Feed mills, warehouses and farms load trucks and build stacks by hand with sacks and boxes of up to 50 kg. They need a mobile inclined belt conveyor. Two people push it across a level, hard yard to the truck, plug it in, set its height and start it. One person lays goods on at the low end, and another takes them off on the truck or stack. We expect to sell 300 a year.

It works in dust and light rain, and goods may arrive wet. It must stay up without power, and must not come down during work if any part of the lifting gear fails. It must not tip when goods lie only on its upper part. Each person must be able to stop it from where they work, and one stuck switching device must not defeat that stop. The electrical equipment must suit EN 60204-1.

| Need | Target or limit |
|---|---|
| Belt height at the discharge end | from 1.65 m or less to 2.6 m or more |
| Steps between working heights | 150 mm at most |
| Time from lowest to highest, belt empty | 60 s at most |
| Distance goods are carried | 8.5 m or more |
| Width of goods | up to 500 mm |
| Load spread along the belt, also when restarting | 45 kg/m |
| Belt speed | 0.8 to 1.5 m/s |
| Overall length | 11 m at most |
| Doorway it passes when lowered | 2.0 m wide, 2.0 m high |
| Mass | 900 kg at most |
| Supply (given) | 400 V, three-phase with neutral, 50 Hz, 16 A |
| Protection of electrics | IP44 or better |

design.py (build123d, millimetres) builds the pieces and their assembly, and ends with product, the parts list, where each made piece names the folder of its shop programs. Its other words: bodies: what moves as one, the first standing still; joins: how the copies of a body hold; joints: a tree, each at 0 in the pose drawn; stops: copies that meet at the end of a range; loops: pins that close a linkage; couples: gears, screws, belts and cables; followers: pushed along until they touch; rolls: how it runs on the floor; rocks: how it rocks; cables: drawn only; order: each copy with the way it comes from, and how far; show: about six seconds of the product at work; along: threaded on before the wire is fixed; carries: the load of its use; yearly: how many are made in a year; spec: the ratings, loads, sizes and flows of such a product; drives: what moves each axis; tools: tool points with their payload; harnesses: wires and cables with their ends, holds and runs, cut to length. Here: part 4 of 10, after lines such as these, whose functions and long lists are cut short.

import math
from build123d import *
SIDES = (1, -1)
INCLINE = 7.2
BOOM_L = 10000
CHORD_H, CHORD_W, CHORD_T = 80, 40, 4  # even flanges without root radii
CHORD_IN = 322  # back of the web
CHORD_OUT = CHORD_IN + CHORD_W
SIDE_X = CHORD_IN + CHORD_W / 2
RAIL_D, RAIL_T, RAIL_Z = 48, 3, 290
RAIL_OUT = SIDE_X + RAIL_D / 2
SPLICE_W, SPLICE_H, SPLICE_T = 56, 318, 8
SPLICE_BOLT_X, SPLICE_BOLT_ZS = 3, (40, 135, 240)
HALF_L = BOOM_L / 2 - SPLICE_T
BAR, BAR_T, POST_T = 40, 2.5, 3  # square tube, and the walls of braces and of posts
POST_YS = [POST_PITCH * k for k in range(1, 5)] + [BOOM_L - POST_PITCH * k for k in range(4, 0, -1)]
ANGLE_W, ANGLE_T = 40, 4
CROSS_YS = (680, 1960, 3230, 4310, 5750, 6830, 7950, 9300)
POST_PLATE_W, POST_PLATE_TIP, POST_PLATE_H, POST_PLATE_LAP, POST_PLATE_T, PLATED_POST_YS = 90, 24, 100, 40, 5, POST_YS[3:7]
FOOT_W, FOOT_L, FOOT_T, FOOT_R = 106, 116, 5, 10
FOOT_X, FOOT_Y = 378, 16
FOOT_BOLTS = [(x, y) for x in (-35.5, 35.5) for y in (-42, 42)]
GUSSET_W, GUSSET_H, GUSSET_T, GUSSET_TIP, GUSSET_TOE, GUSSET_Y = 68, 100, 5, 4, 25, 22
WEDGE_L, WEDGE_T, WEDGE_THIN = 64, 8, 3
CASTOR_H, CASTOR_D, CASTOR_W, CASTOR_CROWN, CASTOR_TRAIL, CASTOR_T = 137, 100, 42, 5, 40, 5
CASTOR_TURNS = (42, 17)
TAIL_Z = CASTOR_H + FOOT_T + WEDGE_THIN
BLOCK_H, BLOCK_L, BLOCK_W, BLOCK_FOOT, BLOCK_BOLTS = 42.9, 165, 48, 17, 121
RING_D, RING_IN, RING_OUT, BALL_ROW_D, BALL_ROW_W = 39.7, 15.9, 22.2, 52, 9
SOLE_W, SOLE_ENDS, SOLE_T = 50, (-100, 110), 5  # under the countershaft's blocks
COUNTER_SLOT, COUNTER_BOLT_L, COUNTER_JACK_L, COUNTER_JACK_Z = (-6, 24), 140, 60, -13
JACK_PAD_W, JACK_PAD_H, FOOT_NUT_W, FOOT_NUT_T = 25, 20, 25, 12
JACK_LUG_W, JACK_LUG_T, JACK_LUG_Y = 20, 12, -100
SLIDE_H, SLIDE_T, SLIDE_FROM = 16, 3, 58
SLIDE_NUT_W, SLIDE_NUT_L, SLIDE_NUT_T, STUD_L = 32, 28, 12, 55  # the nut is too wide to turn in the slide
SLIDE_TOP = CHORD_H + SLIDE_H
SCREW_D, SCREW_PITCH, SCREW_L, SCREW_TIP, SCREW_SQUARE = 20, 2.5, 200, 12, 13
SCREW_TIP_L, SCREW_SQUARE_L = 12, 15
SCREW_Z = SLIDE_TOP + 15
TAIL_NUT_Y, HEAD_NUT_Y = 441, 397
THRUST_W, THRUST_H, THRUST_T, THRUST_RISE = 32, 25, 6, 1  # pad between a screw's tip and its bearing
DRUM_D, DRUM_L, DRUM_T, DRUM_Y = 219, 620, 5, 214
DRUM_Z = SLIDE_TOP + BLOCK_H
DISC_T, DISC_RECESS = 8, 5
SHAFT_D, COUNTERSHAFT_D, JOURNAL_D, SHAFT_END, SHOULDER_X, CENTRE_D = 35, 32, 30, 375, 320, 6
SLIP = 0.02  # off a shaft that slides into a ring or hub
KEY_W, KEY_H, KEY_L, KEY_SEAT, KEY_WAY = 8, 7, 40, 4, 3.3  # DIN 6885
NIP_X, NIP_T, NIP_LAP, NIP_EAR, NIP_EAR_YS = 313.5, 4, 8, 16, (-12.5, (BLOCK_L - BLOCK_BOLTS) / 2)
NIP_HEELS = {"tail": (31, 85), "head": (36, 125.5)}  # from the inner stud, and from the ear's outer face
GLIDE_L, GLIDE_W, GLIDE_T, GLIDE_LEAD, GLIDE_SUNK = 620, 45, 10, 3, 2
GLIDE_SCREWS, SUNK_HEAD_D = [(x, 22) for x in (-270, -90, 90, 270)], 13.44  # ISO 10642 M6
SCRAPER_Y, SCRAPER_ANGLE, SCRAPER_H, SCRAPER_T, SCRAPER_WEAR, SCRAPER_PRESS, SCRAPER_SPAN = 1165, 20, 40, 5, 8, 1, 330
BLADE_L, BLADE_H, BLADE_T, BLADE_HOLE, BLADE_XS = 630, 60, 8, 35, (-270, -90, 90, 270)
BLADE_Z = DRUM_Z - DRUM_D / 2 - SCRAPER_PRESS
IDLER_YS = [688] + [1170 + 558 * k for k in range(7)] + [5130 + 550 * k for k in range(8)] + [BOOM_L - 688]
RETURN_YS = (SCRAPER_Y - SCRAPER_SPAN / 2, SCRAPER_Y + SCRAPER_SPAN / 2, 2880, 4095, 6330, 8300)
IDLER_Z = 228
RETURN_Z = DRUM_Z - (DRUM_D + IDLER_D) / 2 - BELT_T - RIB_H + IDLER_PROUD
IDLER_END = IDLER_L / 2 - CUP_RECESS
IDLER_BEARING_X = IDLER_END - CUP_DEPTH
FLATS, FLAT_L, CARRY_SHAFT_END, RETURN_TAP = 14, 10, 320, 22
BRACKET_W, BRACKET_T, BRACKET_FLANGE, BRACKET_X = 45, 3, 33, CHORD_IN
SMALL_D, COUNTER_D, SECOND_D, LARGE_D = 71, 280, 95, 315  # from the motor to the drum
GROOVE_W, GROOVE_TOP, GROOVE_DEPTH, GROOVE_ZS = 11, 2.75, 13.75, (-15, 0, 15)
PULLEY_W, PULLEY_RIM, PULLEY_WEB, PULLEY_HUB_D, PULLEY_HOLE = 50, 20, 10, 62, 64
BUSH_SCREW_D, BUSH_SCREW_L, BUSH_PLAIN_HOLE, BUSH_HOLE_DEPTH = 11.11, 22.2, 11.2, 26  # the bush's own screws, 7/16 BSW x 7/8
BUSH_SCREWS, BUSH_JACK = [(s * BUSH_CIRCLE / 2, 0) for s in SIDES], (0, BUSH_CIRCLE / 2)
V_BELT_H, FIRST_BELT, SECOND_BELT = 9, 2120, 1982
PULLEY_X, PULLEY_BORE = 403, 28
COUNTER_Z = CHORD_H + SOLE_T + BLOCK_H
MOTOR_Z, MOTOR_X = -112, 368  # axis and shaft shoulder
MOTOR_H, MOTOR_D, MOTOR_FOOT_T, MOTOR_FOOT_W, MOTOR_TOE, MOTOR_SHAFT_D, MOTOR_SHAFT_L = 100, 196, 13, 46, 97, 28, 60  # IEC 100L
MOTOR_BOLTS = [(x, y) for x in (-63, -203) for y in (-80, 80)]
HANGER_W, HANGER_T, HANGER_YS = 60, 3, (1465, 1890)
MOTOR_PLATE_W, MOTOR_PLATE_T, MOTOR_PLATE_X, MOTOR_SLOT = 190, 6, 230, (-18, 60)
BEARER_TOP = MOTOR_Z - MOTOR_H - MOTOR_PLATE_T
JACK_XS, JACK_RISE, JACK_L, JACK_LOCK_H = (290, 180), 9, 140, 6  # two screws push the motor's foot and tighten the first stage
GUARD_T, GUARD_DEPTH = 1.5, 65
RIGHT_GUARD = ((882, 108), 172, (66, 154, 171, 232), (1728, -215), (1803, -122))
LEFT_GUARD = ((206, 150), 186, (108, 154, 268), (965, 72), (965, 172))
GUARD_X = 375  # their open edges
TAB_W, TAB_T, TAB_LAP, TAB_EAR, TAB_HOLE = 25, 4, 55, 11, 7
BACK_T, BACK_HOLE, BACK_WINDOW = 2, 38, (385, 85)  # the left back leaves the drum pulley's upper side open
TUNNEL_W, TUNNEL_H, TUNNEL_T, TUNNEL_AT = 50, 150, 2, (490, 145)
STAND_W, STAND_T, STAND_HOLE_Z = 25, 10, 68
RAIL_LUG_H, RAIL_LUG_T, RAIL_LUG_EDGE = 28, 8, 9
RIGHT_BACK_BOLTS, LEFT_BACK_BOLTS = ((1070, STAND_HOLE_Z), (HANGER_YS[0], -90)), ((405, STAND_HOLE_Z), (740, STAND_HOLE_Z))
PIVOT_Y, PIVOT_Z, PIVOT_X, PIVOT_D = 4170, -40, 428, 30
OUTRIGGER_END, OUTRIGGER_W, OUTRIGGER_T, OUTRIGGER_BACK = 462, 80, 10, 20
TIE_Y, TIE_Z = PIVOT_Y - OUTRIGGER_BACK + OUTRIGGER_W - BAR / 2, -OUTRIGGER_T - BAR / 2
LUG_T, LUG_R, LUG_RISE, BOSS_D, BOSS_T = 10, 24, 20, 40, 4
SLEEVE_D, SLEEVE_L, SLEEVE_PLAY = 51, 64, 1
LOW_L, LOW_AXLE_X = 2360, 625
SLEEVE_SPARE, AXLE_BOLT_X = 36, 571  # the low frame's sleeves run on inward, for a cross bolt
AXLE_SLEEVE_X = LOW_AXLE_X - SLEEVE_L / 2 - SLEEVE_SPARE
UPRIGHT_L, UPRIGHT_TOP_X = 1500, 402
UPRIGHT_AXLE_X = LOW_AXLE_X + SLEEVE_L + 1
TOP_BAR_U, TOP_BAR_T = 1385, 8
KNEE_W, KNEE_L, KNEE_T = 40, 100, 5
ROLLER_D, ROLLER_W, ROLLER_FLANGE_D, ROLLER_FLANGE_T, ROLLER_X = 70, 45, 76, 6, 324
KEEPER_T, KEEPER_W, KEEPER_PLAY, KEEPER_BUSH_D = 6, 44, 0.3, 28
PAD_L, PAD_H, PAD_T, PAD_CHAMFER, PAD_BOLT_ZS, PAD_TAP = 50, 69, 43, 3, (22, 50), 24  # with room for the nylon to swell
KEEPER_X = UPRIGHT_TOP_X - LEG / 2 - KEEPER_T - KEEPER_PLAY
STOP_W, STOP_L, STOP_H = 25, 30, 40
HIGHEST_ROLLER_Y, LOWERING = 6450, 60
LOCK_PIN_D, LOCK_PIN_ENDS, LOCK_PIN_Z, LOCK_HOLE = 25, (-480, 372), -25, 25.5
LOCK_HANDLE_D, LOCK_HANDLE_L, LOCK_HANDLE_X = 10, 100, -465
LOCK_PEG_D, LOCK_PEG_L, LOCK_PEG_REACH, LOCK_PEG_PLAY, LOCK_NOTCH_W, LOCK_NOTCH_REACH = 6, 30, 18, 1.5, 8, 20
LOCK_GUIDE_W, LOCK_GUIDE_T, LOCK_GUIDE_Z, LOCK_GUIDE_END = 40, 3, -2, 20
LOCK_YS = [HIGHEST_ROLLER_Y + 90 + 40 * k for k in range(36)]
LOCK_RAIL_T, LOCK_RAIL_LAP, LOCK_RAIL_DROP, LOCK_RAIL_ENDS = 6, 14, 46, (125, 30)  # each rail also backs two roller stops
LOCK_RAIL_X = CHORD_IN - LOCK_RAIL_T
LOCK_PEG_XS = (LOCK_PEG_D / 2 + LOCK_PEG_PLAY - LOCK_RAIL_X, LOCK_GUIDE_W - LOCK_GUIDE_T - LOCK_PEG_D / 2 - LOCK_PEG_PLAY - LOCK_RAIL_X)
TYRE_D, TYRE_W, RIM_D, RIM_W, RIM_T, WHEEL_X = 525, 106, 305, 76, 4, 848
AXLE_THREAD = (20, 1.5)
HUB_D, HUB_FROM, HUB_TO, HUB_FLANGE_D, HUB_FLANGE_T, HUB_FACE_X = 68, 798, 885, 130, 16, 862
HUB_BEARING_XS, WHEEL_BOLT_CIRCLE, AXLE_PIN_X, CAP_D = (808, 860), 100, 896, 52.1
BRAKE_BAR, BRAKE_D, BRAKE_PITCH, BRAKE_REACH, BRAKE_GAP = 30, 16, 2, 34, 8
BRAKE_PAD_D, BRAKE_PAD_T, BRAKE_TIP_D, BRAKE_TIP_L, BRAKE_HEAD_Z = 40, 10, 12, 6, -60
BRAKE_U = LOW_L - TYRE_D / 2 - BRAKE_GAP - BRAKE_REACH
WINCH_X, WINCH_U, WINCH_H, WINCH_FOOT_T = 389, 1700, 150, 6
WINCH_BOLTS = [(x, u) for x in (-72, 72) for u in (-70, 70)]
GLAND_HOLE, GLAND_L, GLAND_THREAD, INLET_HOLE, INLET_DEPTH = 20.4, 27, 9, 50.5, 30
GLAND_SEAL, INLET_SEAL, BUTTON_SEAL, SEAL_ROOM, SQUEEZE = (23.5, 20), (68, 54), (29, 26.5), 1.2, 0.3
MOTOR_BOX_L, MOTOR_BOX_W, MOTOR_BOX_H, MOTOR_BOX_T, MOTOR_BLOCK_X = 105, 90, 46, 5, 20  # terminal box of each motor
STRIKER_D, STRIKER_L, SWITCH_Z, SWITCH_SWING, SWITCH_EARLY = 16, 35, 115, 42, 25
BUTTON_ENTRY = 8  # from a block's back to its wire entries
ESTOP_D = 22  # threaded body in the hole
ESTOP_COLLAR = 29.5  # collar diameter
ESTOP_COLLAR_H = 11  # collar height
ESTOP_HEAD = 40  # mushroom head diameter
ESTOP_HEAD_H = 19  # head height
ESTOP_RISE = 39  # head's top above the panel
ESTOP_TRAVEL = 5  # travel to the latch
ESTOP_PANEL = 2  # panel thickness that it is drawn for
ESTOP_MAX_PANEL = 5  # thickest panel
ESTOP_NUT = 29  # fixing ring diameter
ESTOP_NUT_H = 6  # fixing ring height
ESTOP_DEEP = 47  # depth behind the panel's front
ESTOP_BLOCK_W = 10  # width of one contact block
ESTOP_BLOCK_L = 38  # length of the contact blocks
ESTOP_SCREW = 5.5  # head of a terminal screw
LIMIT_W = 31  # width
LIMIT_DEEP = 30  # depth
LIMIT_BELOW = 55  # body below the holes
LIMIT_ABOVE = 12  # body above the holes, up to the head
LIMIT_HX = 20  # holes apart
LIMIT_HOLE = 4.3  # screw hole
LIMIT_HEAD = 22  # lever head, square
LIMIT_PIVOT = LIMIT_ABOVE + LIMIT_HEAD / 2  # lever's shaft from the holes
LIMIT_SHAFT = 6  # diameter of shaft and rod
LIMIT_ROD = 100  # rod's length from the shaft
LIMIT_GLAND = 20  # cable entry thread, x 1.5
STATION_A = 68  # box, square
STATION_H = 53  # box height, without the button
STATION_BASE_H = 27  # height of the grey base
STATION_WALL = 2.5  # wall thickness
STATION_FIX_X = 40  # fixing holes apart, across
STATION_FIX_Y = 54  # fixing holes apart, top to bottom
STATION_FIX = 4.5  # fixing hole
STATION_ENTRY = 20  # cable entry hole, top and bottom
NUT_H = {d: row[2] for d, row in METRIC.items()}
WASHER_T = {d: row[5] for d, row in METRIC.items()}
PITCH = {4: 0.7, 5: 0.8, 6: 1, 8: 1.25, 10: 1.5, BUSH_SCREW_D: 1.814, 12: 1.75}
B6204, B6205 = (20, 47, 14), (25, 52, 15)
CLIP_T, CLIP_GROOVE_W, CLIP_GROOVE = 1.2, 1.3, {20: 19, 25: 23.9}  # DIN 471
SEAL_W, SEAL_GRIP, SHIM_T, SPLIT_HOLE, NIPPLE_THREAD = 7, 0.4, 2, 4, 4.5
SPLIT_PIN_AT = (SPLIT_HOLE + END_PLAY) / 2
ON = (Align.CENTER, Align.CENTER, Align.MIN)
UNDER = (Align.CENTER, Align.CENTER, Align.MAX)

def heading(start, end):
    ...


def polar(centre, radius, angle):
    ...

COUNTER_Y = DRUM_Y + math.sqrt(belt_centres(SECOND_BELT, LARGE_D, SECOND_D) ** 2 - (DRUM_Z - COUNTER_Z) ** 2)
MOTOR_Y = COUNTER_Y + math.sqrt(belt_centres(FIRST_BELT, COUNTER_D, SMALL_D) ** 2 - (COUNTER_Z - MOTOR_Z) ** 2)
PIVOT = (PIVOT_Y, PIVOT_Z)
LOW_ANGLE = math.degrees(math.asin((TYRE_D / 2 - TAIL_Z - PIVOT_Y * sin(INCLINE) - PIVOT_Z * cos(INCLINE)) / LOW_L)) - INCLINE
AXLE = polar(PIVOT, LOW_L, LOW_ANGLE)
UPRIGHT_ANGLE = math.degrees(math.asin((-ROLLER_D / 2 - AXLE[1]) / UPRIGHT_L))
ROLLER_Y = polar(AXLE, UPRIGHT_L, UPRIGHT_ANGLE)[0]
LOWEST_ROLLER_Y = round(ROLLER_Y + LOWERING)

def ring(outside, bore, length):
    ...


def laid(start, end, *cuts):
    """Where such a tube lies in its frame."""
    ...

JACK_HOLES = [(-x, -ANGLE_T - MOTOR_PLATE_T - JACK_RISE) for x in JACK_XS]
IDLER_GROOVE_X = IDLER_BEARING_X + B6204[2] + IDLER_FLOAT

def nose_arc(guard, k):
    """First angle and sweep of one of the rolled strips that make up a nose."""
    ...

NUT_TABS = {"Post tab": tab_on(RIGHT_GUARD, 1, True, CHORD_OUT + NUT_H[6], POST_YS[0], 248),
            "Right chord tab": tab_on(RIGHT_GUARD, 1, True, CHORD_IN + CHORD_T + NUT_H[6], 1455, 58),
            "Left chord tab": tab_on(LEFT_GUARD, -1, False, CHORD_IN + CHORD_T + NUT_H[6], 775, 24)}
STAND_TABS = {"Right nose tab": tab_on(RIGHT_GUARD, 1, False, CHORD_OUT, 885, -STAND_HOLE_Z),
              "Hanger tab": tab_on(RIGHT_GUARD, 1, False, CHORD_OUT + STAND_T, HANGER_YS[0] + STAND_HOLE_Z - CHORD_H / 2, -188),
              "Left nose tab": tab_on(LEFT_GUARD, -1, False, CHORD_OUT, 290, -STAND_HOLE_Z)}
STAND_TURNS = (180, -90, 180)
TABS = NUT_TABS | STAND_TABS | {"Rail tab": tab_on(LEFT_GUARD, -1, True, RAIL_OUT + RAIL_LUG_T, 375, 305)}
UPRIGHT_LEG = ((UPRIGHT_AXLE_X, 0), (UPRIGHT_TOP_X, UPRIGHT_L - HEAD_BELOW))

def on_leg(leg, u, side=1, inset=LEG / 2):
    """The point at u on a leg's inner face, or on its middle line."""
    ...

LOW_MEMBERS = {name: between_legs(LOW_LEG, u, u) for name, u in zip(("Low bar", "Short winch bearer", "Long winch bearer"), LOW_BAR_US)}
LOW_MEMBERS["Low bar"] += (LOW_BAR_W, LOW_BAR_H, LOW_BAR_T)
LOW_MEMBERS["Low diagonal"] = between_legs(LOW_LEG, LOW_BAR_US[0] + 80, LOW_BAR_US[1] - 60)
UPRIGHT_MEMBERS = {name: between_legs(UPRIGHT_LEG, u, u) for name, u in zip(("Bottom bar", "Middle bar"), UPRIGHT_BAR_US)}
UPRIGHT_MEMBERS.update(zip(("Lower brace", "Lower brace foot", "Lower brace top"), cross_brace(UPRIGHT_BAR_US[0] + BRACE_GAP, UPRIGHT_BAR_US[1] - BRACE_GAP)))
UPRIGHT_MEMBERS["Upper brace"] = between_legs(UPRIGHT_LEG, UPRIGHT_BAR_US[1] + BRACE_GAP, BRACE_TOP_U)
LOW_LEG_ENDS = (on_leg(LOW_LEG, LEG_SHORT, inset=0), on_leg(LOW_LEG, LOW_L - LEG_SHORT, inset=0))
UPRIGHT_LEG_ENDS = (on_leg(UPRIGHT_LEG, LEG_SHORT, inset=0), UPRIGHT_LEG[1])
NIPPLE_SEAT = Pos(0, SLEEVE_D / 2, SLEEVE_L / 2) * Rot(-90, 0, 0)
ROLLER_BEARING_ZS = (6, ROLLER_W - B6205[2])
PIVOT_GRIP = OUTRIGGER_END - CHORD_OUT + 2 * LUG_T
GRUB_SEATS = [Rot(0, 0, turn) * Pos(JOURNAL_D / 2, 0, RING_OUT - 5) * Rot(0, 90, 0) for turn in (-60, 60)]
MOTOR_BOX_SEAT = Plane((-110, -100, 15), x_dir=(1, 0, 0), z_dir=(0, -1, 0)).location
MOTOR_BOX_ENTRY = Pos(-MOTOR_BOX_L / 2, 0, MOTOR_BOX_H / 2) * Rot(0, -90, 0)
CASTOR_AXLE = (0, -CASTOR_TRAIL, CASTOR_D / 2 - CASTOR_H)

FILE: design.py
def make_estop_body():
    with BuildPart() as body:
        Cylinder(ESTOP_COLLAR / 2, ESTOP_COLLAR_H, align=ON)
        fillet(body.edges().group_by(Axis.Z)[-1], 1.2)
        Cylinder(ESTOP_D / 2, ESTOP_MAX_PANEL + ESTOP_NUT_H + 2, rotation=(180, 0, 0), align=ON)
        with Locations((0, 0, ESTOP_COLLAR_H)):
            Cylinder(0.41 * ESTOP_D + 0.15, 2 * ESTOP_TRAVEL + 2, mode=Mode.SUBTRACT)  # the head's stem slides here
        add(ring(*BUTTON_SEAL, SEAL_ROOM), mode=Mode.SUBTRACT)
    return body.part

def make_estop_head():
    with BuildPart() as head:
        with Locations((0, 0, ESTOP_RISE - ESTOP_HEAD_H / 2)):
            Cylinder(ESTOP_HEAD / 2, ESTOP_HEAD_H)
        fillet(head.edges().group_by(Axis.Z)[-1], 0.5 * ESTOP_HEAD_H)
        fillet(head.edges().group_by(Axis.Z)[0], 1.5)
        with Locations((0, 0, ESTOP_COLLAR_H - 0.8)):
            Cylinder(0.41 * ESTOP_D, ESTOP_RISE - ESTOP_COLLAR_H - 2, align=ON)
        with BuildSketch(Plane.XY.offset(ESTOP_RISE)):  # arrows that show the way to turn
            for turn in (0, 120, 240):
                SlotArc(CenterArc((0, 0), 0.19 * ESTOP_HEAD, turn, 60), 0.035 * ESTOP_HEAD)
                with Locations(polar((0, 0), 0.19 * ESTOP_HEAD, turn)):
                    RegularPolygon(0.07 * ESTOP_HEAD, 3, rotation=turn + 30)
        extrude(amount=-0.7, mode=Mode.SUBTRACT)
    return head.part


def make_estop_nut():
    with BuildPart() as nut:
        with Locations((0, 0, -ESTOP_PANEL - ESTOP_NUT_H / 2)):
            Cylinder(ESTOP_NUT / 2, ESTOP_NUT_H)
            with PolarLocations(ESTOP_NUT / 2, 12):
                Cylinder(0.05 * ESTOP_NUT, ESTOP_NUT_H, mode=Mode.SUBTRACT)
            Cylinder(ESTOP_D / 2, ESTOP_NUT_H, mode=Mode.SUBTRACT)
    return nut.part


def make_estop_contacts():
    top = -ESTOP_MAX_PANEL - ESTOP_NUT_H - 2
    with BuildPart() as contacts:
        with Locations((0, 0, top - 3)):
            Box(ESTOP_COLLAR, ESTOP_COLLAR, 6)  # coupling on the body's end
        fillet(contacts.edges().filter_by(Axis.Z), 2)
        with Locations((0, 0, (top - 6 - ESTOP_DEEP) / 2)):
            Box(ESTOP_BLOCK_W, ESTOP_BLOCK_L, ESTOP_DEEP + top - 6)
        with GridLocations(0, ESTOP_BLOCK_L, 1, 2):
            with Locations((0, 0, BUTTON_ENTRY - ESTOP_DEEP)):
                Box(4.5, 12, 4.5, mode=Mode.SUBTRACT)  # the wire goes in at the block's end
        with GridLocations(0, ESTOP_BLOCK_L - 10, 1, 2):
            with Locations((0, 0, -ESTOP_DEEP)):
                Cylinder(ESTOP_SCREW / 2 + 0.5, 6, mode=Mode.SUBTRACT)
            with Locations((0, 0, 2.2 - ESTOP_DEEP)):
                Cylinder(ESTOP_SCREW / 2, 2.4)  # terminal screw, sunk
            with Locations((0, 0, 1 - ESTOP_DEEP)):
                Box(ESTOP_SCREW, 1, 1.6, mode=Mode.SUBTRACT)
    return contacts.part


LIMIT_TERMINALS = Pos(0, -18, LIMIT_DEEP / 2) * Rot(90, 0, 0)
LIMIT_LID_SCREW, LIMIT_LID_TAP = Pos(0, -13.5, LIMIT_DEEP), 12


def make_limit_lid():
    with BuildPart() as lid:
        with Locations((0, -LIMIT_BELOW / 2 - 3, LIMIT_DEEP)):
            Box(LIMIT_W - 3, LIMIT_BELOW - 12, 2, align=UNDER)
        with Locations(LIMIT_LID_SCREW):
            Hole(LIMIT_HOLE / 2)
    return lid.part


def make_limit_body():
    with BuildPart() as body:
        with Locations((0, -LIMIT_BELOW, 0)):
            Box(LIMIT_W, LIMIT_BELOW + LIMIT_ABOVE, LIMIT_DEEP, align=(Align.CENTER, Align.MIN, Align.MIN))
        fillet(body.edges().filter_by(Axis.Z), 2)
        with GridLocations(LIMIT_HX, 1, 2, 1):
            Cylinder(LIMIT_HOLE / 2, 3 * LIMIT_DEEP, mode=Mode.SUBTRACT)
        with Locations(Location((0, -LIMIT_BELOW, LIMIT_DEEP / 2), (90, 0, 0))):
            Cylinder(LIMIT_GLAND / 2, 18, mode=Mode.SUBTRACT)
        with Locations((0, LIMIT_PIVOT, LIMIT_DEEP - 3)):
            Box(LIMIT_HEAD, LIMIT_HEAD, LIMIT_DEEP - 6, align=UNDER)
            Cylinder(LIMIT_SHAFT / 2 + 0.05, LIMIT_HEAD - 3, align=UNDER, mode=Mode.SUBTRACT)
        with Locations(LIMIT_LID_SCREW):
            Cylinder(LIMIT_HOLE, 2, align=UNDER, mode=Mode.SUBTRACT)
            Cylinder(2, LIMIT_LID_TAP, align=UNDER, mode=Mode.SUBTRACT)
        add(make_limit_lid(), mode=Mode.SUBTRACT)
        with Locations(LIMIT_TERMINALS):  # terminal room under the lid
            Box(LIMIT_W - 6, LIMIT_DEEP - 4, LIMIT_BELOW - GLAND_THREAD + LIMIT_TERMINALS.position.Y, align=ON, mode=Mode.SUBTRACT)
            with Locations(*SWITCH_PINS.values()):
                Box(4.5, 4.5, 16, mode=Mode.SUBTRACT)
    return body.part


def make_limit_lever():
    """Turns about z; the rod hangs toward -x."""
    hub = LIMIT_DEEP - 2.8
    with BuildPart() as lever:
        with Locations((0, 0, hub)):
            Cylinder(LIMIT_SHAFT / 2, LIMIT_HEAD - 3, align=UNDER)
            Cylinder(LIMIT_SHAFT + 1, 2 * LIMIT_SHAFT, align=ON)
        with Locations(Pos(0, 0, hub + LIMIT_SHAFT) * Rot(0, -90, 0)):
            Cylinder(LIMIT_SHAFT / 2, LIMIT_ROD, align=ON)
    return lever.part


def make_station_base():
    with BuildPart() as base:
        with BuildSketch():
            RectangleRounded(STATION_A, STATION_A, 5)
        extrude(amount=STATION_BASE_H)
        with BuildSketch(Plane.XY.offset(STATION_WALL)):
            RectangleRounded(STATION_A - 2 * STATION_WALL, STATION_A - 2 * STATION_WALL, 5 - STATION_WALL / 2)
        extrude(amount=STATION_BASE_H, mode=Mode.SUBTRACT)
        with GridLocations(STATION_FIX_X, STATION_FIX_Y, 2, 2):
            Cylinder(STATION_FIX / 2, 4 * STATION_WALL, mode=Mode.SUBTRACT)
        with Locations(Location((0, 0, STATION_BASE_H / 2), (90, 0, 0))):
            Cylinder(STATION_ENTRY / 2, 2 * STATION_A, mode=Mode.SUBTRACT)
    return base.part


def make_station_lid():
    with BuildPart() as lid:
        with BuildSketch(Plane.XY.offset(STATION_BASE_H)):
            RectangleRounded(STATION_A, STATION_A, 5)
        extrude(amount=STATION_H - STATION_BASE_H)
        fillet(lid.edges().group_by(Axis.Z)[-1], 2)
        with BuildSketch(Plane.XY.offset(STATION_BASE_H)):
            RectangleRounded(STATION_A - 2 * STATION_WALL, STATION_A - 2 * STATION_WALL, 5 - STATION_WALL / 2)
        extrude(amount=STATION_H - STATION_BASE_H - STATION_WALL, mode=Mode.SUBTRACT)
        with Locations((0, 0, STATION_H)):
            Cylinder(11.1, 4 * STATION_WALL, mode=Mode.SUBTRACT)
            with GridLocations(STATION_A - 13, STATION_A - 13, 2, 2):  # sunk lid screws
                Cylinder(3, 3, mode=Mode.SUBTRACT)
    return lid.part


def make_station_collar():
    with BuildPart() as collar:
        with Locations((0, 0, STATION_H)):
            Cylinder(ESTOP_COLLAR / 2, ESTOP_COLLAR_H, align=ON)
        fillet(collar.edges().group_by(Axis.Z)[-1], 1.2)
        with Locations((0, 0, STATION_H - 10)):
            Cylinder(11, 10, align=ON)
        with Locations((0, 0, STATION_H - 9)):  # fixing ring under the lid
            Cylinder(14.5, 9 - STATION_WALL, align=ON)
        with Locations((0, 0, STATION_H + ESTOP_COLLAR_H)):
            Cylinder(9.15, 2 * ESTOP_TRAVEL + 2, mode=Mode.SUBTRACT)
    return collar.part


STATION_TERMINALS, SWITCH_PINS = Pos(0, -2, STATION_BASE_H / 2) * Rot(-90, 0, 0), {"1": (-4, 0), "2": (4, 0)}


def make_station_contacts():
    """Stands on the base, under the head's stem, with both terminals toward the gland."""
    with BuildPart() as contacts:
        with Locations((0, STATION_TERMINALS.position.Y, STATION_WALL)):
            Box(24, 20, STATION_BASE_H, align=(Align.CENTER, Align.MAX, Align.MIN))
            Box(10, 8, STATION_H - 10 - STATION_WALL, align=(Align.CENTER, Align.MAX, Align.MIN))
        with Locations(STATION_TERMINALS):
            with Locations(*SWITCH_PINS.values()):
                Box(4.5, 4.5, 16, mode=Mode.SUBTRACT)
    return contacts.part


# ---- Pieces and their places. Of a pair, the right copy comes first.

GREEN, BLUE, RED, ZINC, BRIGHT = "#069a84 paint", "#12407e paint", "#4a1424 paint", "zinc steel", "bright steel"
S235, S355, C45, DC01 = "mild steel S235", "structural steel S355", "steel C45", "steel DC01"
PIECES, PLACES = {}, {}


def made(name, places, material=S235, finish=GREEN, **words):
    PIECES[name], PLACES[name] = {"folder": name.lower().replace(" ", "_"), "material": material, "finish": finish, **words}, places


def bought(name, sold_as, places, **words):
    PIECES[name], PLACES[name] = {"bought": sold_as, **words}, places


def unit(name, sold_as, material, finish, grams, places, **words):
    bought(name, sold_as, places, material=material, finish=finish, grams=grams, **words)


def thread(male, d, pitch, start, end):
    return {"male": male, "d": d, "pitch": pitch, "from": list(start), "to": list(end)}


def pulley_thread(z, radius):
    return [thread(False, 6, 1, (0, radius, z), (0, PULLEY_BORE / 2 + KEY_WAY, z))]


def entry_thread(seat):
    mouth = seat * MOTOR_BOX_ENTRY
    return [thread(False, 20, 1.5, mouth.position, (mouth * Pos(0, 0, -MOTOR_BOX_T)).position)]


def outward(side):
    """Turns a piece's z to that side."""
    return Rot(0, 90 * side, 0)


def facing(side):
    """Turns a piece's x to that side."""
    return Rot(0, 0, 90 - 90 * side)


def upright_plate(side, x, thickness=0):
    """A plate drawn in (y, z), with its inner face at x on that side."""
    return Plane.YZ.offset(x if side > 0 else -x - thickness).location


def raised(places, z):
    return [place * Pos(0, 0, z) for place in places]


def flipped(places, z=0):
    return [place * Pos(0, 0, z) * Rot(180, 0, 0) for place in places]


def crosswise(places, z, d):
    """A split pin through each pin of diameter d, with its eye toward +y."""
    return [place * Pos(0, d / 2, z) * Rot(-90, 0, 0) for place in places]


FEET = Pos(0, 0, TAIL_Z)
BOOM = FEET * Rot(INCLINE, 0, 0)
LOW = BOOM * Pos(0, *PIVOT) * Rot(LOW_ANGLE, 0, 0)
UPRIGHT = BOOM * Pos(0, *AXLE) * Rot(UPRIGHT_ANGLE, 0, 0)
CORNERS = [BOOM * Pos(s * SIDE_X, y, 0) * Rot(0, 0, turn) for y, turn in ((0, 0), (BOOM_L, 180)) for s in SIDES]  # y points inward

# Boom
made("Right tail chord", [BOOM * Pos(CHORD_IN, 0, 0)])
made("Left tail chord", [BOOM * Pos(-CHORD_IN, 0, 0)])
made("Head chord", [BOOM * Pos(CHORD_IN, BOOM_L - HALF_L, 0), BOOM * Pos(-CHORD_IN, BOOM_L, 0) * facing(-1)])
made("Rail", raised(CORNERS, RAIL_Z))
made("End post", [c * Pos(0, RAIL_D / 2, CHORD_H) for c in CORNERS], S355)
POSTS = [BOOM * Pos(s * SIDE_X, y, CHORD_H) for y in POST_YS for s in SIDES]
made("Tapped post", POSTS[:1], S355)
made("Post", POSTS[1:], S355)
made("Post plate", [BOOM * upright_plate(s, CHORD_IN - POST_PLATE_T, POST_PLATE_T) * Pos(y, CHORD_H) for y in PLATED_POST_YS for s in SIDES])
BEARERS = [BOOM * Pos(0, y - s * ANGLE_W / 2, BEARER_TOP - ANGLE_T) * facing(s) * Rot(0, 180, 0) for y, s in zip(HANGER_YS, SIDES)]
made("Cross member", [BOOM * Pos(0, y, CHORD_H) for y in CROSS_YS] + BEARERS[1:], S355)
made("Jack bearer", BEARERS[:1])
SPLICES = [BOOM * Pos(s * (SIDE_X + SPLICE_BOLT_X), BOOM_L / 2, -2) * Rot(90, 0, 0) for s in SIDES]
made("Splice plate", SPLICES + raised(SPLICES, -SPLICE_T))
SPLICE_HOLES = [p * Pos(0, z) for p in SPLICES for z in SPLICE_BOLT_ZS]
bought("Splice bolt", "ISO4017 M12x35", raised(SPLICE_HOLES, SPLICE_T), finish=GREEN)
bought("Splice washer", "ISO7089 M12", flipped(SPLICE_HOLES, -SPLICE_T), finish=GREEN)
bought("Splice nut", "ISO7040 M12", flipped(SPLICE_HOLES, -SPLICE_T - WASHER_T[12]), finish=GREEN)
made("Idler bracket", [BOOM * Pos(s * BRACKET_X, y, CHORD_H) * facing(s) for y in IDLER_YS for s in SIDES], DC01)
made("Return hanger", [BOOM * Pos(s * CHORD_IN, y, 0) * facing(s) for y in RETURN_YS for s in SIDES])
made("Motor hanger", [BOOM * Pos(s * SIDE_X, y, 0) * facing(s) for y in HANGER_YS for s in SIDES])
made("Motor plate", [BOOM * Pos(MOTOR_PLATE_X, sum(HANGER_YS) / 2, BEARER_TOP)])
made("Outrigger", [BOOM * Pos(s * (CHORD_IN + OUTRIGGER_END) / 2, PIVOT_Y - OUTRIGGER_BACK + OUTRIGGER_W / 2, -OUTRIGGER_T) for s in SIDES], S355)
made("Pivot tie", [BOOM * Pos(0, TIE_Y, TIE_Z)], S355)
made("Inner lug", [BOOM * upright_plate(s, CHORD_OUT - LUG_T, LUG_T) * Pos(*PIVOT) for s in SIDES])
made("Outer lug", [BOOM * upright_plate(s, OUTRIGGER_END, LUG_T) * Pos(*PIVOT) for s in SIDES])
PIVOTS = [BOOM * Pos(0, *PIVOT) * outward(s) for s in SIDES]
made("Pivot boss", raised(PIVOTS, CHORD_OUT))
STOP_YS = (HIGHEST_ROLLER_Y - (ROLLER_D + STOP_L) / 2, LOWEST_ROLLER_Y + (ROLLER_D + STOP_L) / 2)
made("Roller stop", [BOOM * Pos(s * (CHORD_IN + STOP_W / 2), y, 0) for y in STOP_YS for s in SIDES])
made("Lock rail", [BOOM * upright_plate(s, LOCK_RAIL_X, LOCK_RAIL_T) * Pos(LOCK_YS[0], 0) for s in SIDES])
made("Lock guide", [BOOM * Pos(LOCK_GUIDE_W - LOCK_RAIL_X, LOCK_YS[0], LOCK_GUIDE_Z) * Rot(0, 180, 0)])
LOCK_PIN = BOOM * Pos(0, LOCK_YS[-1], LOCK_PIN_Z) * Rot(-INCLINE, 0, 0) * outward(1)  # x points down
made("Locking pin", [LOCK_PIN], C45, ZINC)
unit("Lock peg", "slotted spring pin ISO 8752 6 x 30", "spring steel", ZINC, 4.2, [LOCK_PIN * Pos(LOCK_PEG_REACH - LOCK_PEG_L / 2, 0, x) * outward(1) for x in LOCK_PEG_XS])
unit("Lock handle", "slotted spring pin ISO 8752 10 x 100", "spring steel", ZINC, 38, [LOCK_PIN * Pos((LOCK_HANDLE_L - LOCK_PIN_D) / 2, 0, LOCK_HANDLE_X) * outward(1)])

# Feet and castors
CASTORS = [Pos(s * FOOT_X, FOOT_Y, CASTOR_H) for s in SIDES]
FORKS = [place * Rot(0, 0, turn) for place, turn in zip(CASTORS, CASTOR_TURNS)]
CASTOR_HOLES = [place * Pos(*hole) for place in CASTORS for hole in FOOT_BOLTS]
CASTOR = "heavy swivel castor 100 x 42 nylon, top plate 114 x 102, 300 kg"
made("Foot plate", CASTORS)
made("Foot wedge", [FEET * upright_plate(s, CHORD_IN + CHORD_T, WEDGE_T) for s in SIDES])
made("Gusset", [BOOM * Pos(s * CHORD_OUT, GUSSET_Y + (1 + s) * GUSSET_T / 2, 0) * facing(s) * Rot(90, 0, 0) for s in SIDES])
unit("Castor plate", CASTOR, "steel", GREEN, 600, CASTORS)
unit("Castor fork", CASTOR, "steel", ZINC, 750, FORKS)
unit("Castor wheel", CASTOR, "PA6", "#e2dcbe plastic", 400, [place * Pos(*CASTOR_AXLE) * outward(1) for place in FORKS])
bought("Castor bolt", "ISO4017 M8x25", raised(CASTOR_HOLES, FOOT_T), finish=GREEN)
bought("Castor nut", "ISO7040 M8", flipped(CASTOR_HOLES, -CASTOR_T), finish=GREEN)

# Drums, bearings and take-ups
DRUMS = [BOOM * Pos(0, y, DRUM_Z) * outward(1) for y in (DRUM_Y, BOOM_L - DRUM_Y)]
COUNTER = BOOM * Pos(0, COUNTER_Y, COUNTER_Z) * outward(1)
made("Tail slide", raised(CORNERS[:2], CHORD_H))
made("Head slide", raised(CORNERS[2:], CHORD_H))
made("Drum shell", DRUMS)
made("Drum disc", [drum * Pos(0, 0, s * (DRUM_L / 2 - DISC_RECESS - DISC_T / 2) - DISC_T / 2) for drum in DRUMS for s in SIDES])
made("Tail shaft", DRUMS[:1], S355)
made("Head shaft", DRUMS[1:], S355)
made("Sole plate", [BOOM * Pos(s * SIDE_X, COUNTER_Y, CHORD_H) for s in SIDES])
BLOCK_SEATS = ((DRUM_Y, SLIDE_TOP, 1), (BOOM_L - DRUM_Y, SLIDE_TOP, -1), (COUNTER_Y, CHORD_H + SOLE_T, 0))  # y, z, and which foot bears a nip guard
BLOCK_HOLES = [BOOM * Pos(s * SIDE_X, y + e * BLOCK_BOLTS / 2, z) for y, z, _ in BLOCK_SEATS for s in SIDES for e in SIDES]
BLOCK_TOPS = [BOOM * Pos(s * SIDE_X, y + e * BLOCK_BOLTS / 2, z + BLOCK_FOOT + NIP_T * (e == foot)) for y, z, foot in BLOCK_SEATS[:2] for s in SIDES for e in SIDES]
BLOCK = "pillow block unit UCP206, shaft 30"
unit("Pillow block", BLOCK, "cast iron", GREEN, 1160, [BOOM * Pos(s * SIDE_X, y, z) for y, z, _ in BLOCK_SEATS for s in SIDES])
unit("Pillow block ring", BLOCK, "bearing steel 100Cr6", GREEN, 140, [BOOM * Pos(s * SIDE_X, y, z + BLOCK_H) * outward(s) for y, z, _ in BLOCK_SEATS for s in SIDES],
     threads=[thread(False, 6, 1, seat.position, (seat * Pos(0, 0, (RING_D - JOURNAL_D) / 2)).position) for seat in GRUB_SEATS])
bought("Block grub screw", "ISO4026 M6x6", raised([place * seat for place in PLACES["Pillow block ring"] for seat in GRUB_SEATS], 6 - SLIP / 2), finish="blackened steel")
made("Slide nut", raised(BLOCK_HOLES[:8], -SLIDE_T - SLIDE_NUT_T), C45, ZINC, threads=[thread(False, 12, PITCH[12], (0, 0, SLIDE_NUT_T), (0, 0, 0))])
bought("Block stud", "ROD M12x55", raised(PLACES["Slide nut"], STUD_L), finish=GREEN)
bought("Block washer", "ISO7089 M12", BLOCK_TOPS, finish=GREEN)
bought("Block nut", "ISO4032 M12", raised(BLOCK_TOPS, 2 * WASHER_T[12]), finish=GREEN)
COUNTER_HOLES = raised(BLOCK_HOLES[8:], -CHORD_H - SOLE_T)
made("Spacer tube", raised(COUNTER_HOLES, CHORD_T))
made("Spacer web", [BOOM * Pos(s * SIDE_X, COUNTER_Y, CHORD_H / 2) for s in SIDES])
made("Jack pad", flipped(COUNTER_HOLES))
made("Foot nut", raised(BLOCK_HOLES[8:], BLOCK_FOOT), C45, threads=[thread(False, 12, PITCH[12], (0, 0, FOOT_NUT_T), (0, 0, 0))])
unit("Block spring washer", "spring lock washer M12, DIN 7980, square section, 12.2 x 18 x 2.5", ZINC, GREEN, 2.3, raised(BLOCK_TOPS, WASHER_T[12]) + flipped(COUNTER_HOLES, -JACK_PAD_H))
bought("Block bolt", "ISO4017 M12x140", flipped(COUNTER_HOLES, -JACK_PAD_H - WASHER_T[12]), finish=GREEN)
NIPS = [BOOM * Pos(0, DRUM_Y + BLOCK_BOLTS / 2, SLIDE_TOP + BLOCK_FOOT + NIP_T) * Rot(0, 180, 0),  # y points inward, and z to the run that comes in
        BOOM * Pos(0, BOOM_L - DRUM_Y - BLOCK_BOLTS / 2, SLIDE_TOP + BLOCK_FOOT) * Rot(0, 0, 180)]
NIP_BARS, NIP_ARMS = ("Nip bar", "Head nip bar"), ("Tail nip arm", "Head nip arm")
for bar, arm, nip, heel in zip(NIP_BARS, NIP_ARMS, NIPS, NIP_HEELS.values()):
    made(bar, [nip * Pos(0, *heel)])
    made(arm, [nip * upright_plate(-s, NIP_X, NIP_T) for s in SIDES])
made("Nip ear", [nip * Pos(-s * SIDE_X, 0, NIP_T * (s < 0)) * Rot(0, 90 - 90 * s, 0) for nip in NIPS for s in SIDES])
made("Thrust pad", [c * Pos(0, DRUM_Y + BLOCK_L / 2, SLIDE_TOP + THRUST_RISE) for c in CORNERS])
GLIDE_HOLES = [PLACES["Head nip bar"][0] * Pos(*hole) for hole in GLIDE_SCREWS]
made("Glide strip", PLACES["Head nip bar"], "UHMW-PE", "black plastic")
bought("Glide screw", "ISO10642 M6x25", raised(GLIDE_HOLES, GLIDE_T - GLIDE_SUNK))
bought("Glide nut", "ISO7040 M6", flipped(GLIDE_HOLES, -ANGLE_T))
SCREW_AXES = [c * Pos(0, 0, SCREW_Z) * Rot(-90, 0, 0) for c in CORNERS]
bought("Take up nut", "ISO4032 M20", raised(SCREW_AXES[:2], TAIL_NUT_Y) + raised(SCREW_AXES[2:], HEAD_NUT_Y), material=S235, finish=GREEN)
made("Take up screw", raised(SCREW_AXES, DRUM_Y + BLOCK_L / 2 + THRUST_T), C45, threads=[thread(True, SCREW_D, SCREW_PITCH, (0, 0, SCREW_TIP_L), (0, 0, SCREW_L - SCREW_SQUARE_L))])
unit("Belt", "chevron conveyor belt EP 250/2, 600 x 7, vulcanised endless on the machine, 19.83 m round", "rubber", "#3c393c rubber", 105000, [BOOM * Pos(0, DRUM_Y, DRUM_Z)], flexible=True)
SCRAPER = BOOM * Pos(0, SCRAPER_Y, 0) * Rot(0, 0, 180 - SCRAPER_ANGLE) * Rot(90, 0, 0)  # z points against the return run
BLADE_HOLES = [SCRAPER * Pos(x, BLADE_Z + BLADE_HOLE, SCRAPER_T / 2) for x in BLADE_XS]
made("Scraper bar", [SCRAPER * Pos(0, CHORD_H, -SCRAPER_T / 2)])
made("Scraper blade", [SCRAPER * Pos(0, BLADE_Z, SCRAPER_T / 2)], "HDPE", "black plastic")
bought("Scraper washer", "ISO7089 M8", raised(BLADE_HOLES, BLADE_T))
bought("Scraper bolt", "ISO4017 M8x25", raised(BLADE_HOLES, BLADE_T + WASHER_T[8]))
bought("Scraper nut", "ISO7040 M8", flipped(BLADE_HOLES, -SCRAPER_T))

# Idlers
IDLER_AXES = [BOOM * Pos(0, y, IDLER_Z) for y in IDLER_YS] + [BOOM * Pos(0, y, RETURN_Z) for y in RETURN_YS]
IDLERS = [place * outward(1) for place in IDLER_AXES]
IDLER_ENDS = [place * outward(s) for place in IDLER_AXES for s in SIDES]
made("Idler tube", IDLERS)
made("Idler housing", raised(IDLER_ENDS, IDLER_END), DC01)
made("Idler shaft", IDLERS[:len(IDLER_YS)], C45, ZINC)
made("Return shaft", IDLERS[len(IDLER_YS):], C45, ZINC, threads=[thread(False, 10, 1.5, (0, 0, s * CHORD_IN), (0, 0, s * (CHORD_IN - RETURN_TAP))) for s in SIDES])
bought("Return bolt", "ISO4017 M10x20", raised(IDLER_ENDS[2 * len(IDLER_YS):], CHORD_IN + BRACKET_T), finish=GREEN)
bought("Idler inner ring", "BEARING 6204", raised(IDLER_ENDS, IDLER_BEARING_X))
bought("Idler outer ring", "BEARING 6204", raised(IDLER_ENDS, IDLER_BEARING_X))
unit("Idler circlip", "shaft circlip DIN 471 20 x 1.2, groove 19 x 1.3", "spring steel", "blackened steel", 1.3, raised(IDLER_ENDS, IDLER_GROOVE_X), flexible=True)
unit("Idler seal", "rotary shaft seal 20 x 47 x 7, nbr", "rubber", "black rubber", 15, raised(IDLER_ENDS, IDLER_END - SEAL_W - 1))

# Drive
MOTOR = BOOM * Pos(MOTOR_X, MOTOR_Y, MOTOR_Z)
MOTOR_HOLES = [MOTOR * Pos(*hole, -MOTOR_H) for hole in MOTOR_BOLTS]
MOTOR_SOLD = "IEC foot brake motor 100L B3, side terminal box, 3 kW, 1430 rpm, 400 V, spring brake 32 Nm fed from its terminals"
unit("Motor case", MOTOR_SOLD, "aluminium", "dark grey paint", 21500, [MOTOR], threads=entry_thread(MOTOR_BOX_SEAT))
unit("Motor shaft", MOTOR_SOLD, C45, BRIGHT, 6380, [MOTOR * outward(1)])
bought("Motor washer", "ISO7089 M10", flipped(MOTOR_HOLES, -MOTOR_PLATE_T))
bought("Motor bolt", "ISO4017 M10x35", flipped(MOTOR_HOLES, -MOTOR_PLATE_T - WASHER_T[10]))
bought("Motor nut", "ISO7040 M10", raised(MOTOR_HOLES, MOTOR_FOOT_T))
JACKS = [BEARERS[0] * Pos(x, 0, z) * Rot(90, 0, 0) for x, z in JACK_HOLES]  # z points to the tail
bought("Jack nut", "ISO4032 M12", flipped(JACKS, -ANGLE_T), material=S235, finish=GREEN)
bought("Jack lock nut", "ISO4035 M12", JACKS)
bought("Jack screw", "ISO4017 M12x140", raised(JACKS, JACK_L + HANGER_YS[0] - ANGLE_W / 2 - MOTOR_Y + MOTOR_TOE))
made("Countershaft", [COUNTER], C45)
COUNTER_JACKS = [BOOM * Pos(s * SIDE_X, COUNTER_Y, COUNTER_JACK_Z) * Rot(90, 0, 0) for s in SIDES]  # z points to the tail
made("Jack lug", raised(COUNTER_JACKS, -JACK_LUG_Y), threads=[thread(False, 10, PITCH[10], (0, 0, 0), (0, 0, -JACK_LUG_T))])
bought("Counter lock nut", "ISO4035 M10", PLACES["Jack lug"])
bought("Counter jack screw", "ISO4017 M10x60", raised(COUNTER_JACKS, (BLOCK_BOLTS + JACK_PAD_W) / 2 + COUNTER_JACK_L))
made("Small pulley", [BOOM * Pos(PULLEY_X, MOTOR_Y, MOTOR_Z) * outward(1)], "cast iron", threads=pulley_thread(0, SMALL_D / 2 + GROOVE_TOP - GROOVE_DEPTH))
made("Second pulley", raised([COUNTER], -PULLEY_X), "cast iron", threads=pulley_thread(0, SECOND_D / 2 + GROOVE_TOP - GROOVE_DEPTH))
made("Counter pulley", raised([COUNTER], PULLEY_X), "cast iron", threads=pulley_thread(GROOVE_ZS[-1], PULLEY_HUB_D / 2))
made("Drum pulley", [DRUMS[0] * Pos(0, 0, -PULLEY_X) * Rot(0, 180, 0)], "cast iron",
     threads=[thread(False, BUSH_SCREW_D, PITCH[BUSH_SCREW_D], (*hole, PULLEY_W / 2), (*hole, PULLEY_W / 2 - BUSH_HOLE_DEPTH)) for hole in BUSH_SCREWS])
unit("Taper bush", "taper lock bush 2012, bore 28, slit, 800 Nm", "cast iron", "blackened steel", 660, raised(PLACES["Drum pulley"], PULLEY_W / 2))
unit("Bush screw", "socket set screw 7/16 BSW x 7/8, as supplied with the taper bush", "steel", "blackened steel", 13, [PLACES["Taper bush"][0] * Pos(*hole) for hole in BUSH_SCREWS],
     threads=[thread(True, BUSH_SCREW_D, PITCH[BUSH_SCREW_D], (0, 0, 0), (0, 0, -BUSH_SCREW_L))])
KEYED_PULLEYS = PLACES["Counter pulley"] + PLACES["Drum pulley"] + PLACES["Second pulley"]
RADIAL = Plane((0, 0, 0), x_dir=(0, 0, 1), z_dir=(0, 1, 0)).location
unit("Key", "parallel key DIN6885 A 8 x 7 x 40, steel C45", C45, BRIGHT, 17, raised([p * RADIAL for p in KEYED_PULLEYS], PULLEY_BORE / 2 - KEY_SEAT))
bought("Long set screw", "ISO4026 M6x12", [p * RADIAL * Pos(z, 0, PULLEY_BORE / 2 - KEY_SEAT + KEY_H + 12) for p, z in zip(KEYED_PULLEYS[::2], (GROOVE_ZS[-1], 0))])
bought("Short set screw", "ISO4026 M6x6", raised([p * RADIAL for p in PLACES["Small pulley"]], PULLEY_BORE / 2 - KEY_SEAT + KEY_H + 6))
for name, length, x, large, small in (("First V belt", FIRST_BELT, PULLEY_X, (COUNTER_Y, COUNTER_Z), (MOTOR_Y, MOTOR_Z)),
                                      ("Second V belt", SECOND_BELT, -PULLEY_X, (DRUM_Y, DRUM_Z), (COUNTER_Y, COUNTER_Z))):
    unit(name, f"cogged V-belt XPA {length}", "rubber", "black rubber", round(0.11 * length),
         [BOOM * upright_plate(1, x + z) * Pos(*large) * Rot(0, 0, heading(large, small)) for z in GROOVE_ZS], flexible=True)

# Guards
NOSES = {"Right": ("brow", "nose", "chin"), "Left": ("brow", "nose")}
for word, s, guard in (("Right", 1, RIGHT_GUARD), ("Left", -1, LEFT_GUARD)):
    rim_plane = BOOM * upright_plate(s, GUARD_X, GUARD_DEPTH - GUARD_T)
    made(f"{word} guard face", [BOOM * upright_plate(s, GUARD_X + GUARD_DEPTH - GUARD_T, GUARD_T)], DC01)
    for k, strip in enumerate(NOSES[word]):
        made(f"{word} guard {strip}", [rim_plane * Pos(*guard[0]) * Rot(0, 0, nose_arc(guard, k)[0])], DC01)
    made(f"{word} guard top", [rim_plane], DC01)
    made(f"{word} guard skirt", [rim_plane], DC01)
    made(f"{word} guard back", [BOOM * upright_plate(s, CHORD_OUT + STAND_T, BACK_T)], DC01)
made("Spanner tunnel", [BOOM * upright_plate(-1, GUARD_X, GUARD_DEPTH - GUARD_T) * Pos(*TUNNEL_AT)])

BACK_BOLTS = [(s, hole) for s, holes in zip(SIDES, (RIGHT_BACK_BOLTS, LEFT_BACK_BOLTS)) for hole in holes]
made("Guard stand", [BOOM * upright_plate(s, CHORD_OUT, STAND_T) * Pos(*hole) for s, hole in BACK_BOLTS]
     + [BOOM * upright_plate(tab["side"], tab["wall"] - STAND_T, STAND_T) * Pos(*tab["hole"]) * Rot(0, 0, turn) for tab, turn in zip(STAND_TABS.values(), STAND_TURNS)])
made("Rail lug", [BOOM * upright_plate(-1, RAIL_OUT, RAIL_LUG_T) * Pos(*TABS["Rail tab"]["hole"])])
bought("Back bolt", "ISO4017 M6x10", [BOOM * Pos(s * (CHORD_OUT + STAND_T + BACK_T), *hole) * outward(s) for s, hole in BACK_BOLTS])
TAB_HOLES = [BOOM * Pos(tab["side"] * tab["wall"], *tab["hole"]) * Rot(tab["slope"], 0, 0) * facing(tab["side"]) for tab in TABS.values()]
for (name, tab), hole in zip(TABS.items(), TAB_HOLES):
    made(name, raised([hole], -tab["rise"]), S355)
TAB_SEATS = [hole * outward(1) for hole in TAB_HOLES]
bought("Guard nut", "ISO4032 M6", raised(TAB_SEATS[:len(NUT_TABS)], -NUT_H[6]), material=S235, finish=GREEN)
bought("Guard bolt", "ISO4017 M6x12", raised(TAB_SEATS, TAB_T), finish=GREEN)

# Low frame, axle and wheels
AXLE_ENDS = [LOW * Pos(0, LOW_L, 0) * outward(s) for s in SIDES]
made("Low leg", [LOW * Rot(0, turn, 0) * laid(*LOW_LEG_ENDS) for turn in (0, 180)], S355)
for name, ends in LOW_MEMBERS.items():
    made(name, [LOW * laid(*ends)], S355 if name == "Low bar" else S235)
made("Pivot sleeve", raised([LOW * Rot(-90, 0, 0) * outward(s) for s in SIDES], PIVOT_X - SLEEVE_L / 2))
made("Axle sleeve", raised(AXLE_ENDS, AXLE_SLEEVE_X))
BRAKES = [LOW * Rot(0, turn, 0) * Pos(WHEEL_X, BRAKE_U, 0) for turn in (0, 180)]
BRAKE_SCREWS = [place * Rot(-90, 0, 0) for place in BRAKES]  # z points to the tyre
BRAKE_SOLD = "tommy screw M16 x 90 with fixed bar and snap-on nylon swivel pad 40"
made("Brake arm", BRAKES, threads=[thread(False, BRAKE_D, BRAKE_PITCH, (0, BRAKE_BAR / 2, 0), (0, -BRAKE_BAR / 2, 0))])
unit("Brake screw", BRAKE_SOLD, "steel", ZINC, 245, BRAKE_SCREWS, threads=[thread(True, BRAKE_D, BRAKE_PITCH, (0, 0, BRAKE_REACH - BRAKE_PAD_T), (0, 0, BRAKE_HEAD_Z))])
unit("Brake pad", BRAKE_SOLD, "PA6", "black plastic", 13, BRAKE_SCREWS)
made("Pivot pin", [pivot * Pos(0, 0, OUTRIGGER_END + LUG_T) * Rot(0, 0, -90 * s) for pivot, s in zip(PIVOTS, SIDES)], C45)
made("Axle", AXLE_ENDS[:1], C45)
AXLE_HOLES = [LOW * Pos(s * AXLE_BOLT_X, LOW_L, 0) * Rot(-90, 0, 0) for s in SIDES]
bought("Axle bolt", "ISO4017 M10x65", raised(AXLE_HOLES, SLEEVE_D / 2), finish=GREEN)
bought("Axle nut", "ISO7040 M10", flipped(AXLE_HOLES, -SLEEVE_D / 2), finish=GREEN)
made("Wheel hub", raised(AXLE_ENDS, HUB_FACE_X), "cast iron GJL-300")
HUB_BEARINGS = [end * Pos(0, 0, x) for end in AXLE_ENDS for x in HUB_BEARING_XS]
bought("Hub inner ring", "BEARING 6205", HUB_BEARINGS)
bought("Hub outer ring", "BEARING 6205", HUB_BEARINGS)
unit("Hub seal", "rotary shaft seal 30 x 52 x 7, nbr", "rubber", "black rubber", 18, flipped(AXLE_ENDS, HUB_FROM + 1 + SEAL_W))
HUB_WASHER_X = HUB_BEARING_XS[1] + B6205[2]
unit("Hub washer", "supporting washer 20 x 32 x 3", "steel", BRIGHT, 11, raised(AXLE_ENDS, HUB_WASHER_X))
unit("Castle nut", "castle nut DIN 935 M20 x 1.5", "steel", ZINC, 70, raised(AXLE_ENDS, HUB_WASHER_X + 3), threads=[thread(False, *AXLE_THREAD, (0, 0, 0), (0, 0, 16))])
unit("Hub cap", "grease cap 52.1", "steel", ZINC, 45, raised(AXLE_ENDS, HUB_TO))
WHEEL = "pneumatic wheel 4.00-12, rib tread, 525 x 106, steel disc rim, 500 kg"
unit("Wheel rim", WHEEL, "steel", "light grey paint", 4800, raised(AXLE_ENDS, WHEEL_X))
unit("Tyre", WHEEL, "rubber", "#4a3c34 rubber", 5500, raised(AXLE_ENDS, WHEEL_X))
bought("Wheel bolt", "ISO4017 M12x20", [end * Pos(*polar((0, 0), WHEEL_BOLT_CIRCLE / 2, turn), HUB_FACE_X + RIM_T) for end in AXLE_ENDS for turn in range(0, 360, 90)])

# Upright
TOP = UPRIGHT * Pos(0, UPRIGHT_L, 0)
ROLLERS = [TOP * Pos(s * ROLLER_X, 0, 0) * outward(s) for s in SIDES]
made("Upright leg", [UPRIGHT * Rot(0, turn, 0) * laid(*UPRIGHT_LEG_ENDS) for turn in (0, 180)], S355)
for name, ends in UPRIGHT_MEMBERS.items():
    made(name, [UPRIGHT * laid(*ends)])
made("Top bar", [UPRIGHT * Pos(0, TOP_BAR_U, 0)], S355)
made("Knee", [UPRIGHT * Pos(*on_leg(UPRIGHT_LEG, TOP_BAR_U - RAIL_D / 2), -KNEE_T / 2)])
made("Upright sleeve", raised([UPRIGHT * Rot(-90, 0, 0) * outward(s) for s in SIDES], UPRIGHT_AXLE_X - SLEEVE_L / 2))
unit("Grease nipple", "grease nipple M6, DIN 71412 A, straight, short thread", ZINC, ZINC, 3, [place * NIPPLE_SEAT for place in PLACES["Pivot sleeve"] + PLACES["Upright sleeve"]],
     threads=[thread(True, 6, 1, (0, 0, 0), (0, 0, -NIPPLE_THREAD))])
made("Roller head", [TOP * Pos(s * UPRIGHT_TOP_X, 0, 0) for s in SIDES])
KEEPERS = [BOOM * Plane((s * KEEPER_X, ROLLER_Y, 0), x_dir=(0, s, 0), z_dir=(s, 0, 0)).location for s in SIDES]
made("Keeper", [place * Pos(0, -ROLLER_D / 2) for place in KEEPERS])
unit("Keeper bush", "wrapped bronze bush 25 x 28 x 6", "bronze", "bronze", 6.5, PLACES["Keeper"])
made("Keeper pad", [place * Pos(0, CHORD_H / 2) for place in KEEPERS], "PA6 cast", "#1d7f68 plastic",  # an oil-filled grade
     threads=[thread(False, 8, 1.25, (0, z - CHORD_H / 2, 0), (0, z - CHORD_H / 2, -PAD_TAP)) for z in PAD_BOLT_ZS])
KEEPER_HOLES = [place * Pos(0, z, KEEPER_T) for place in KEEPERS for z in PAD_BOLT_ZS]
bought("Keeper bolt", "ISO4017 M8x25", KEEPER_HOLES[:3], finish=GREEN)
made("Striker", KEEPER_HOLES[3:], S235, ZINC)
bought("Striker bolt", "ISO4017 M8x60", raised(KEEPER_HOLES[3:], STRIKER_L))
made("Roller pin", ROLLERS, S355)
made("Lift roller", ROLLERS, C45, ZINC)
ROLLER_BEARINGS = [roller * Pos(0, 0, z) for roller in ROLLERS for z in ROLLER_BEARING_ZS]
ROLLER_BEARING_SOLD = "sealed ball bearing 6205-2RS, 25 x 52 x 15, greased for life"
unit("Roller inner ring", ROLLER_BEARING_SOLD, "bearing steel 100Cr6", BRIGHT, 38, ROLLER_BEARINGS)
unit("Roller outer ring", ROLLER_BEARING_SOLD, "bearing steel 100Cr6", BRIGHT, 90, ROLLER_BEARINGS)
unit("Roller circlip", "shaft circlip DIN 471 25 x 1.2, groove 23.9 x 1.3", "spring steel", "blackened steel", 1.9, raised(ROLLERS, ROLLER_BEARING_ZS[0] - CLIP_T), flexible=True)
unit("Pivot split pin", "cotter pin DIN 94 4 x 40, legs spread", "mild steel", ZINC, 3.3, crosswise(PLACES["Pivot pin"], -PIVOT_GRIP - SPLIT_PIN_AT, PIVOT_D), set=True)
unit("Axle split pin", "cotter pin DIN 94 4 x 36, legs spread", "mild steel", ZINC, 3, crosswise(AXLE_ENDS, AXLE_PIN_X, 28), set=True)

# Winch and rope
WINCH = LOW * Pos(WINCH_X, WINCH_U, BAR / 2 + WINCH_H)
WINCH_HOLES = [WINCH * Pos(*hole, -WINCH_H) for hole in WINCH_BOLTS]
WINCH_SOLD = "electric rope winch 1000 kg, 7 m/min, brake motor 1.5 kW 400 V with gearbox"
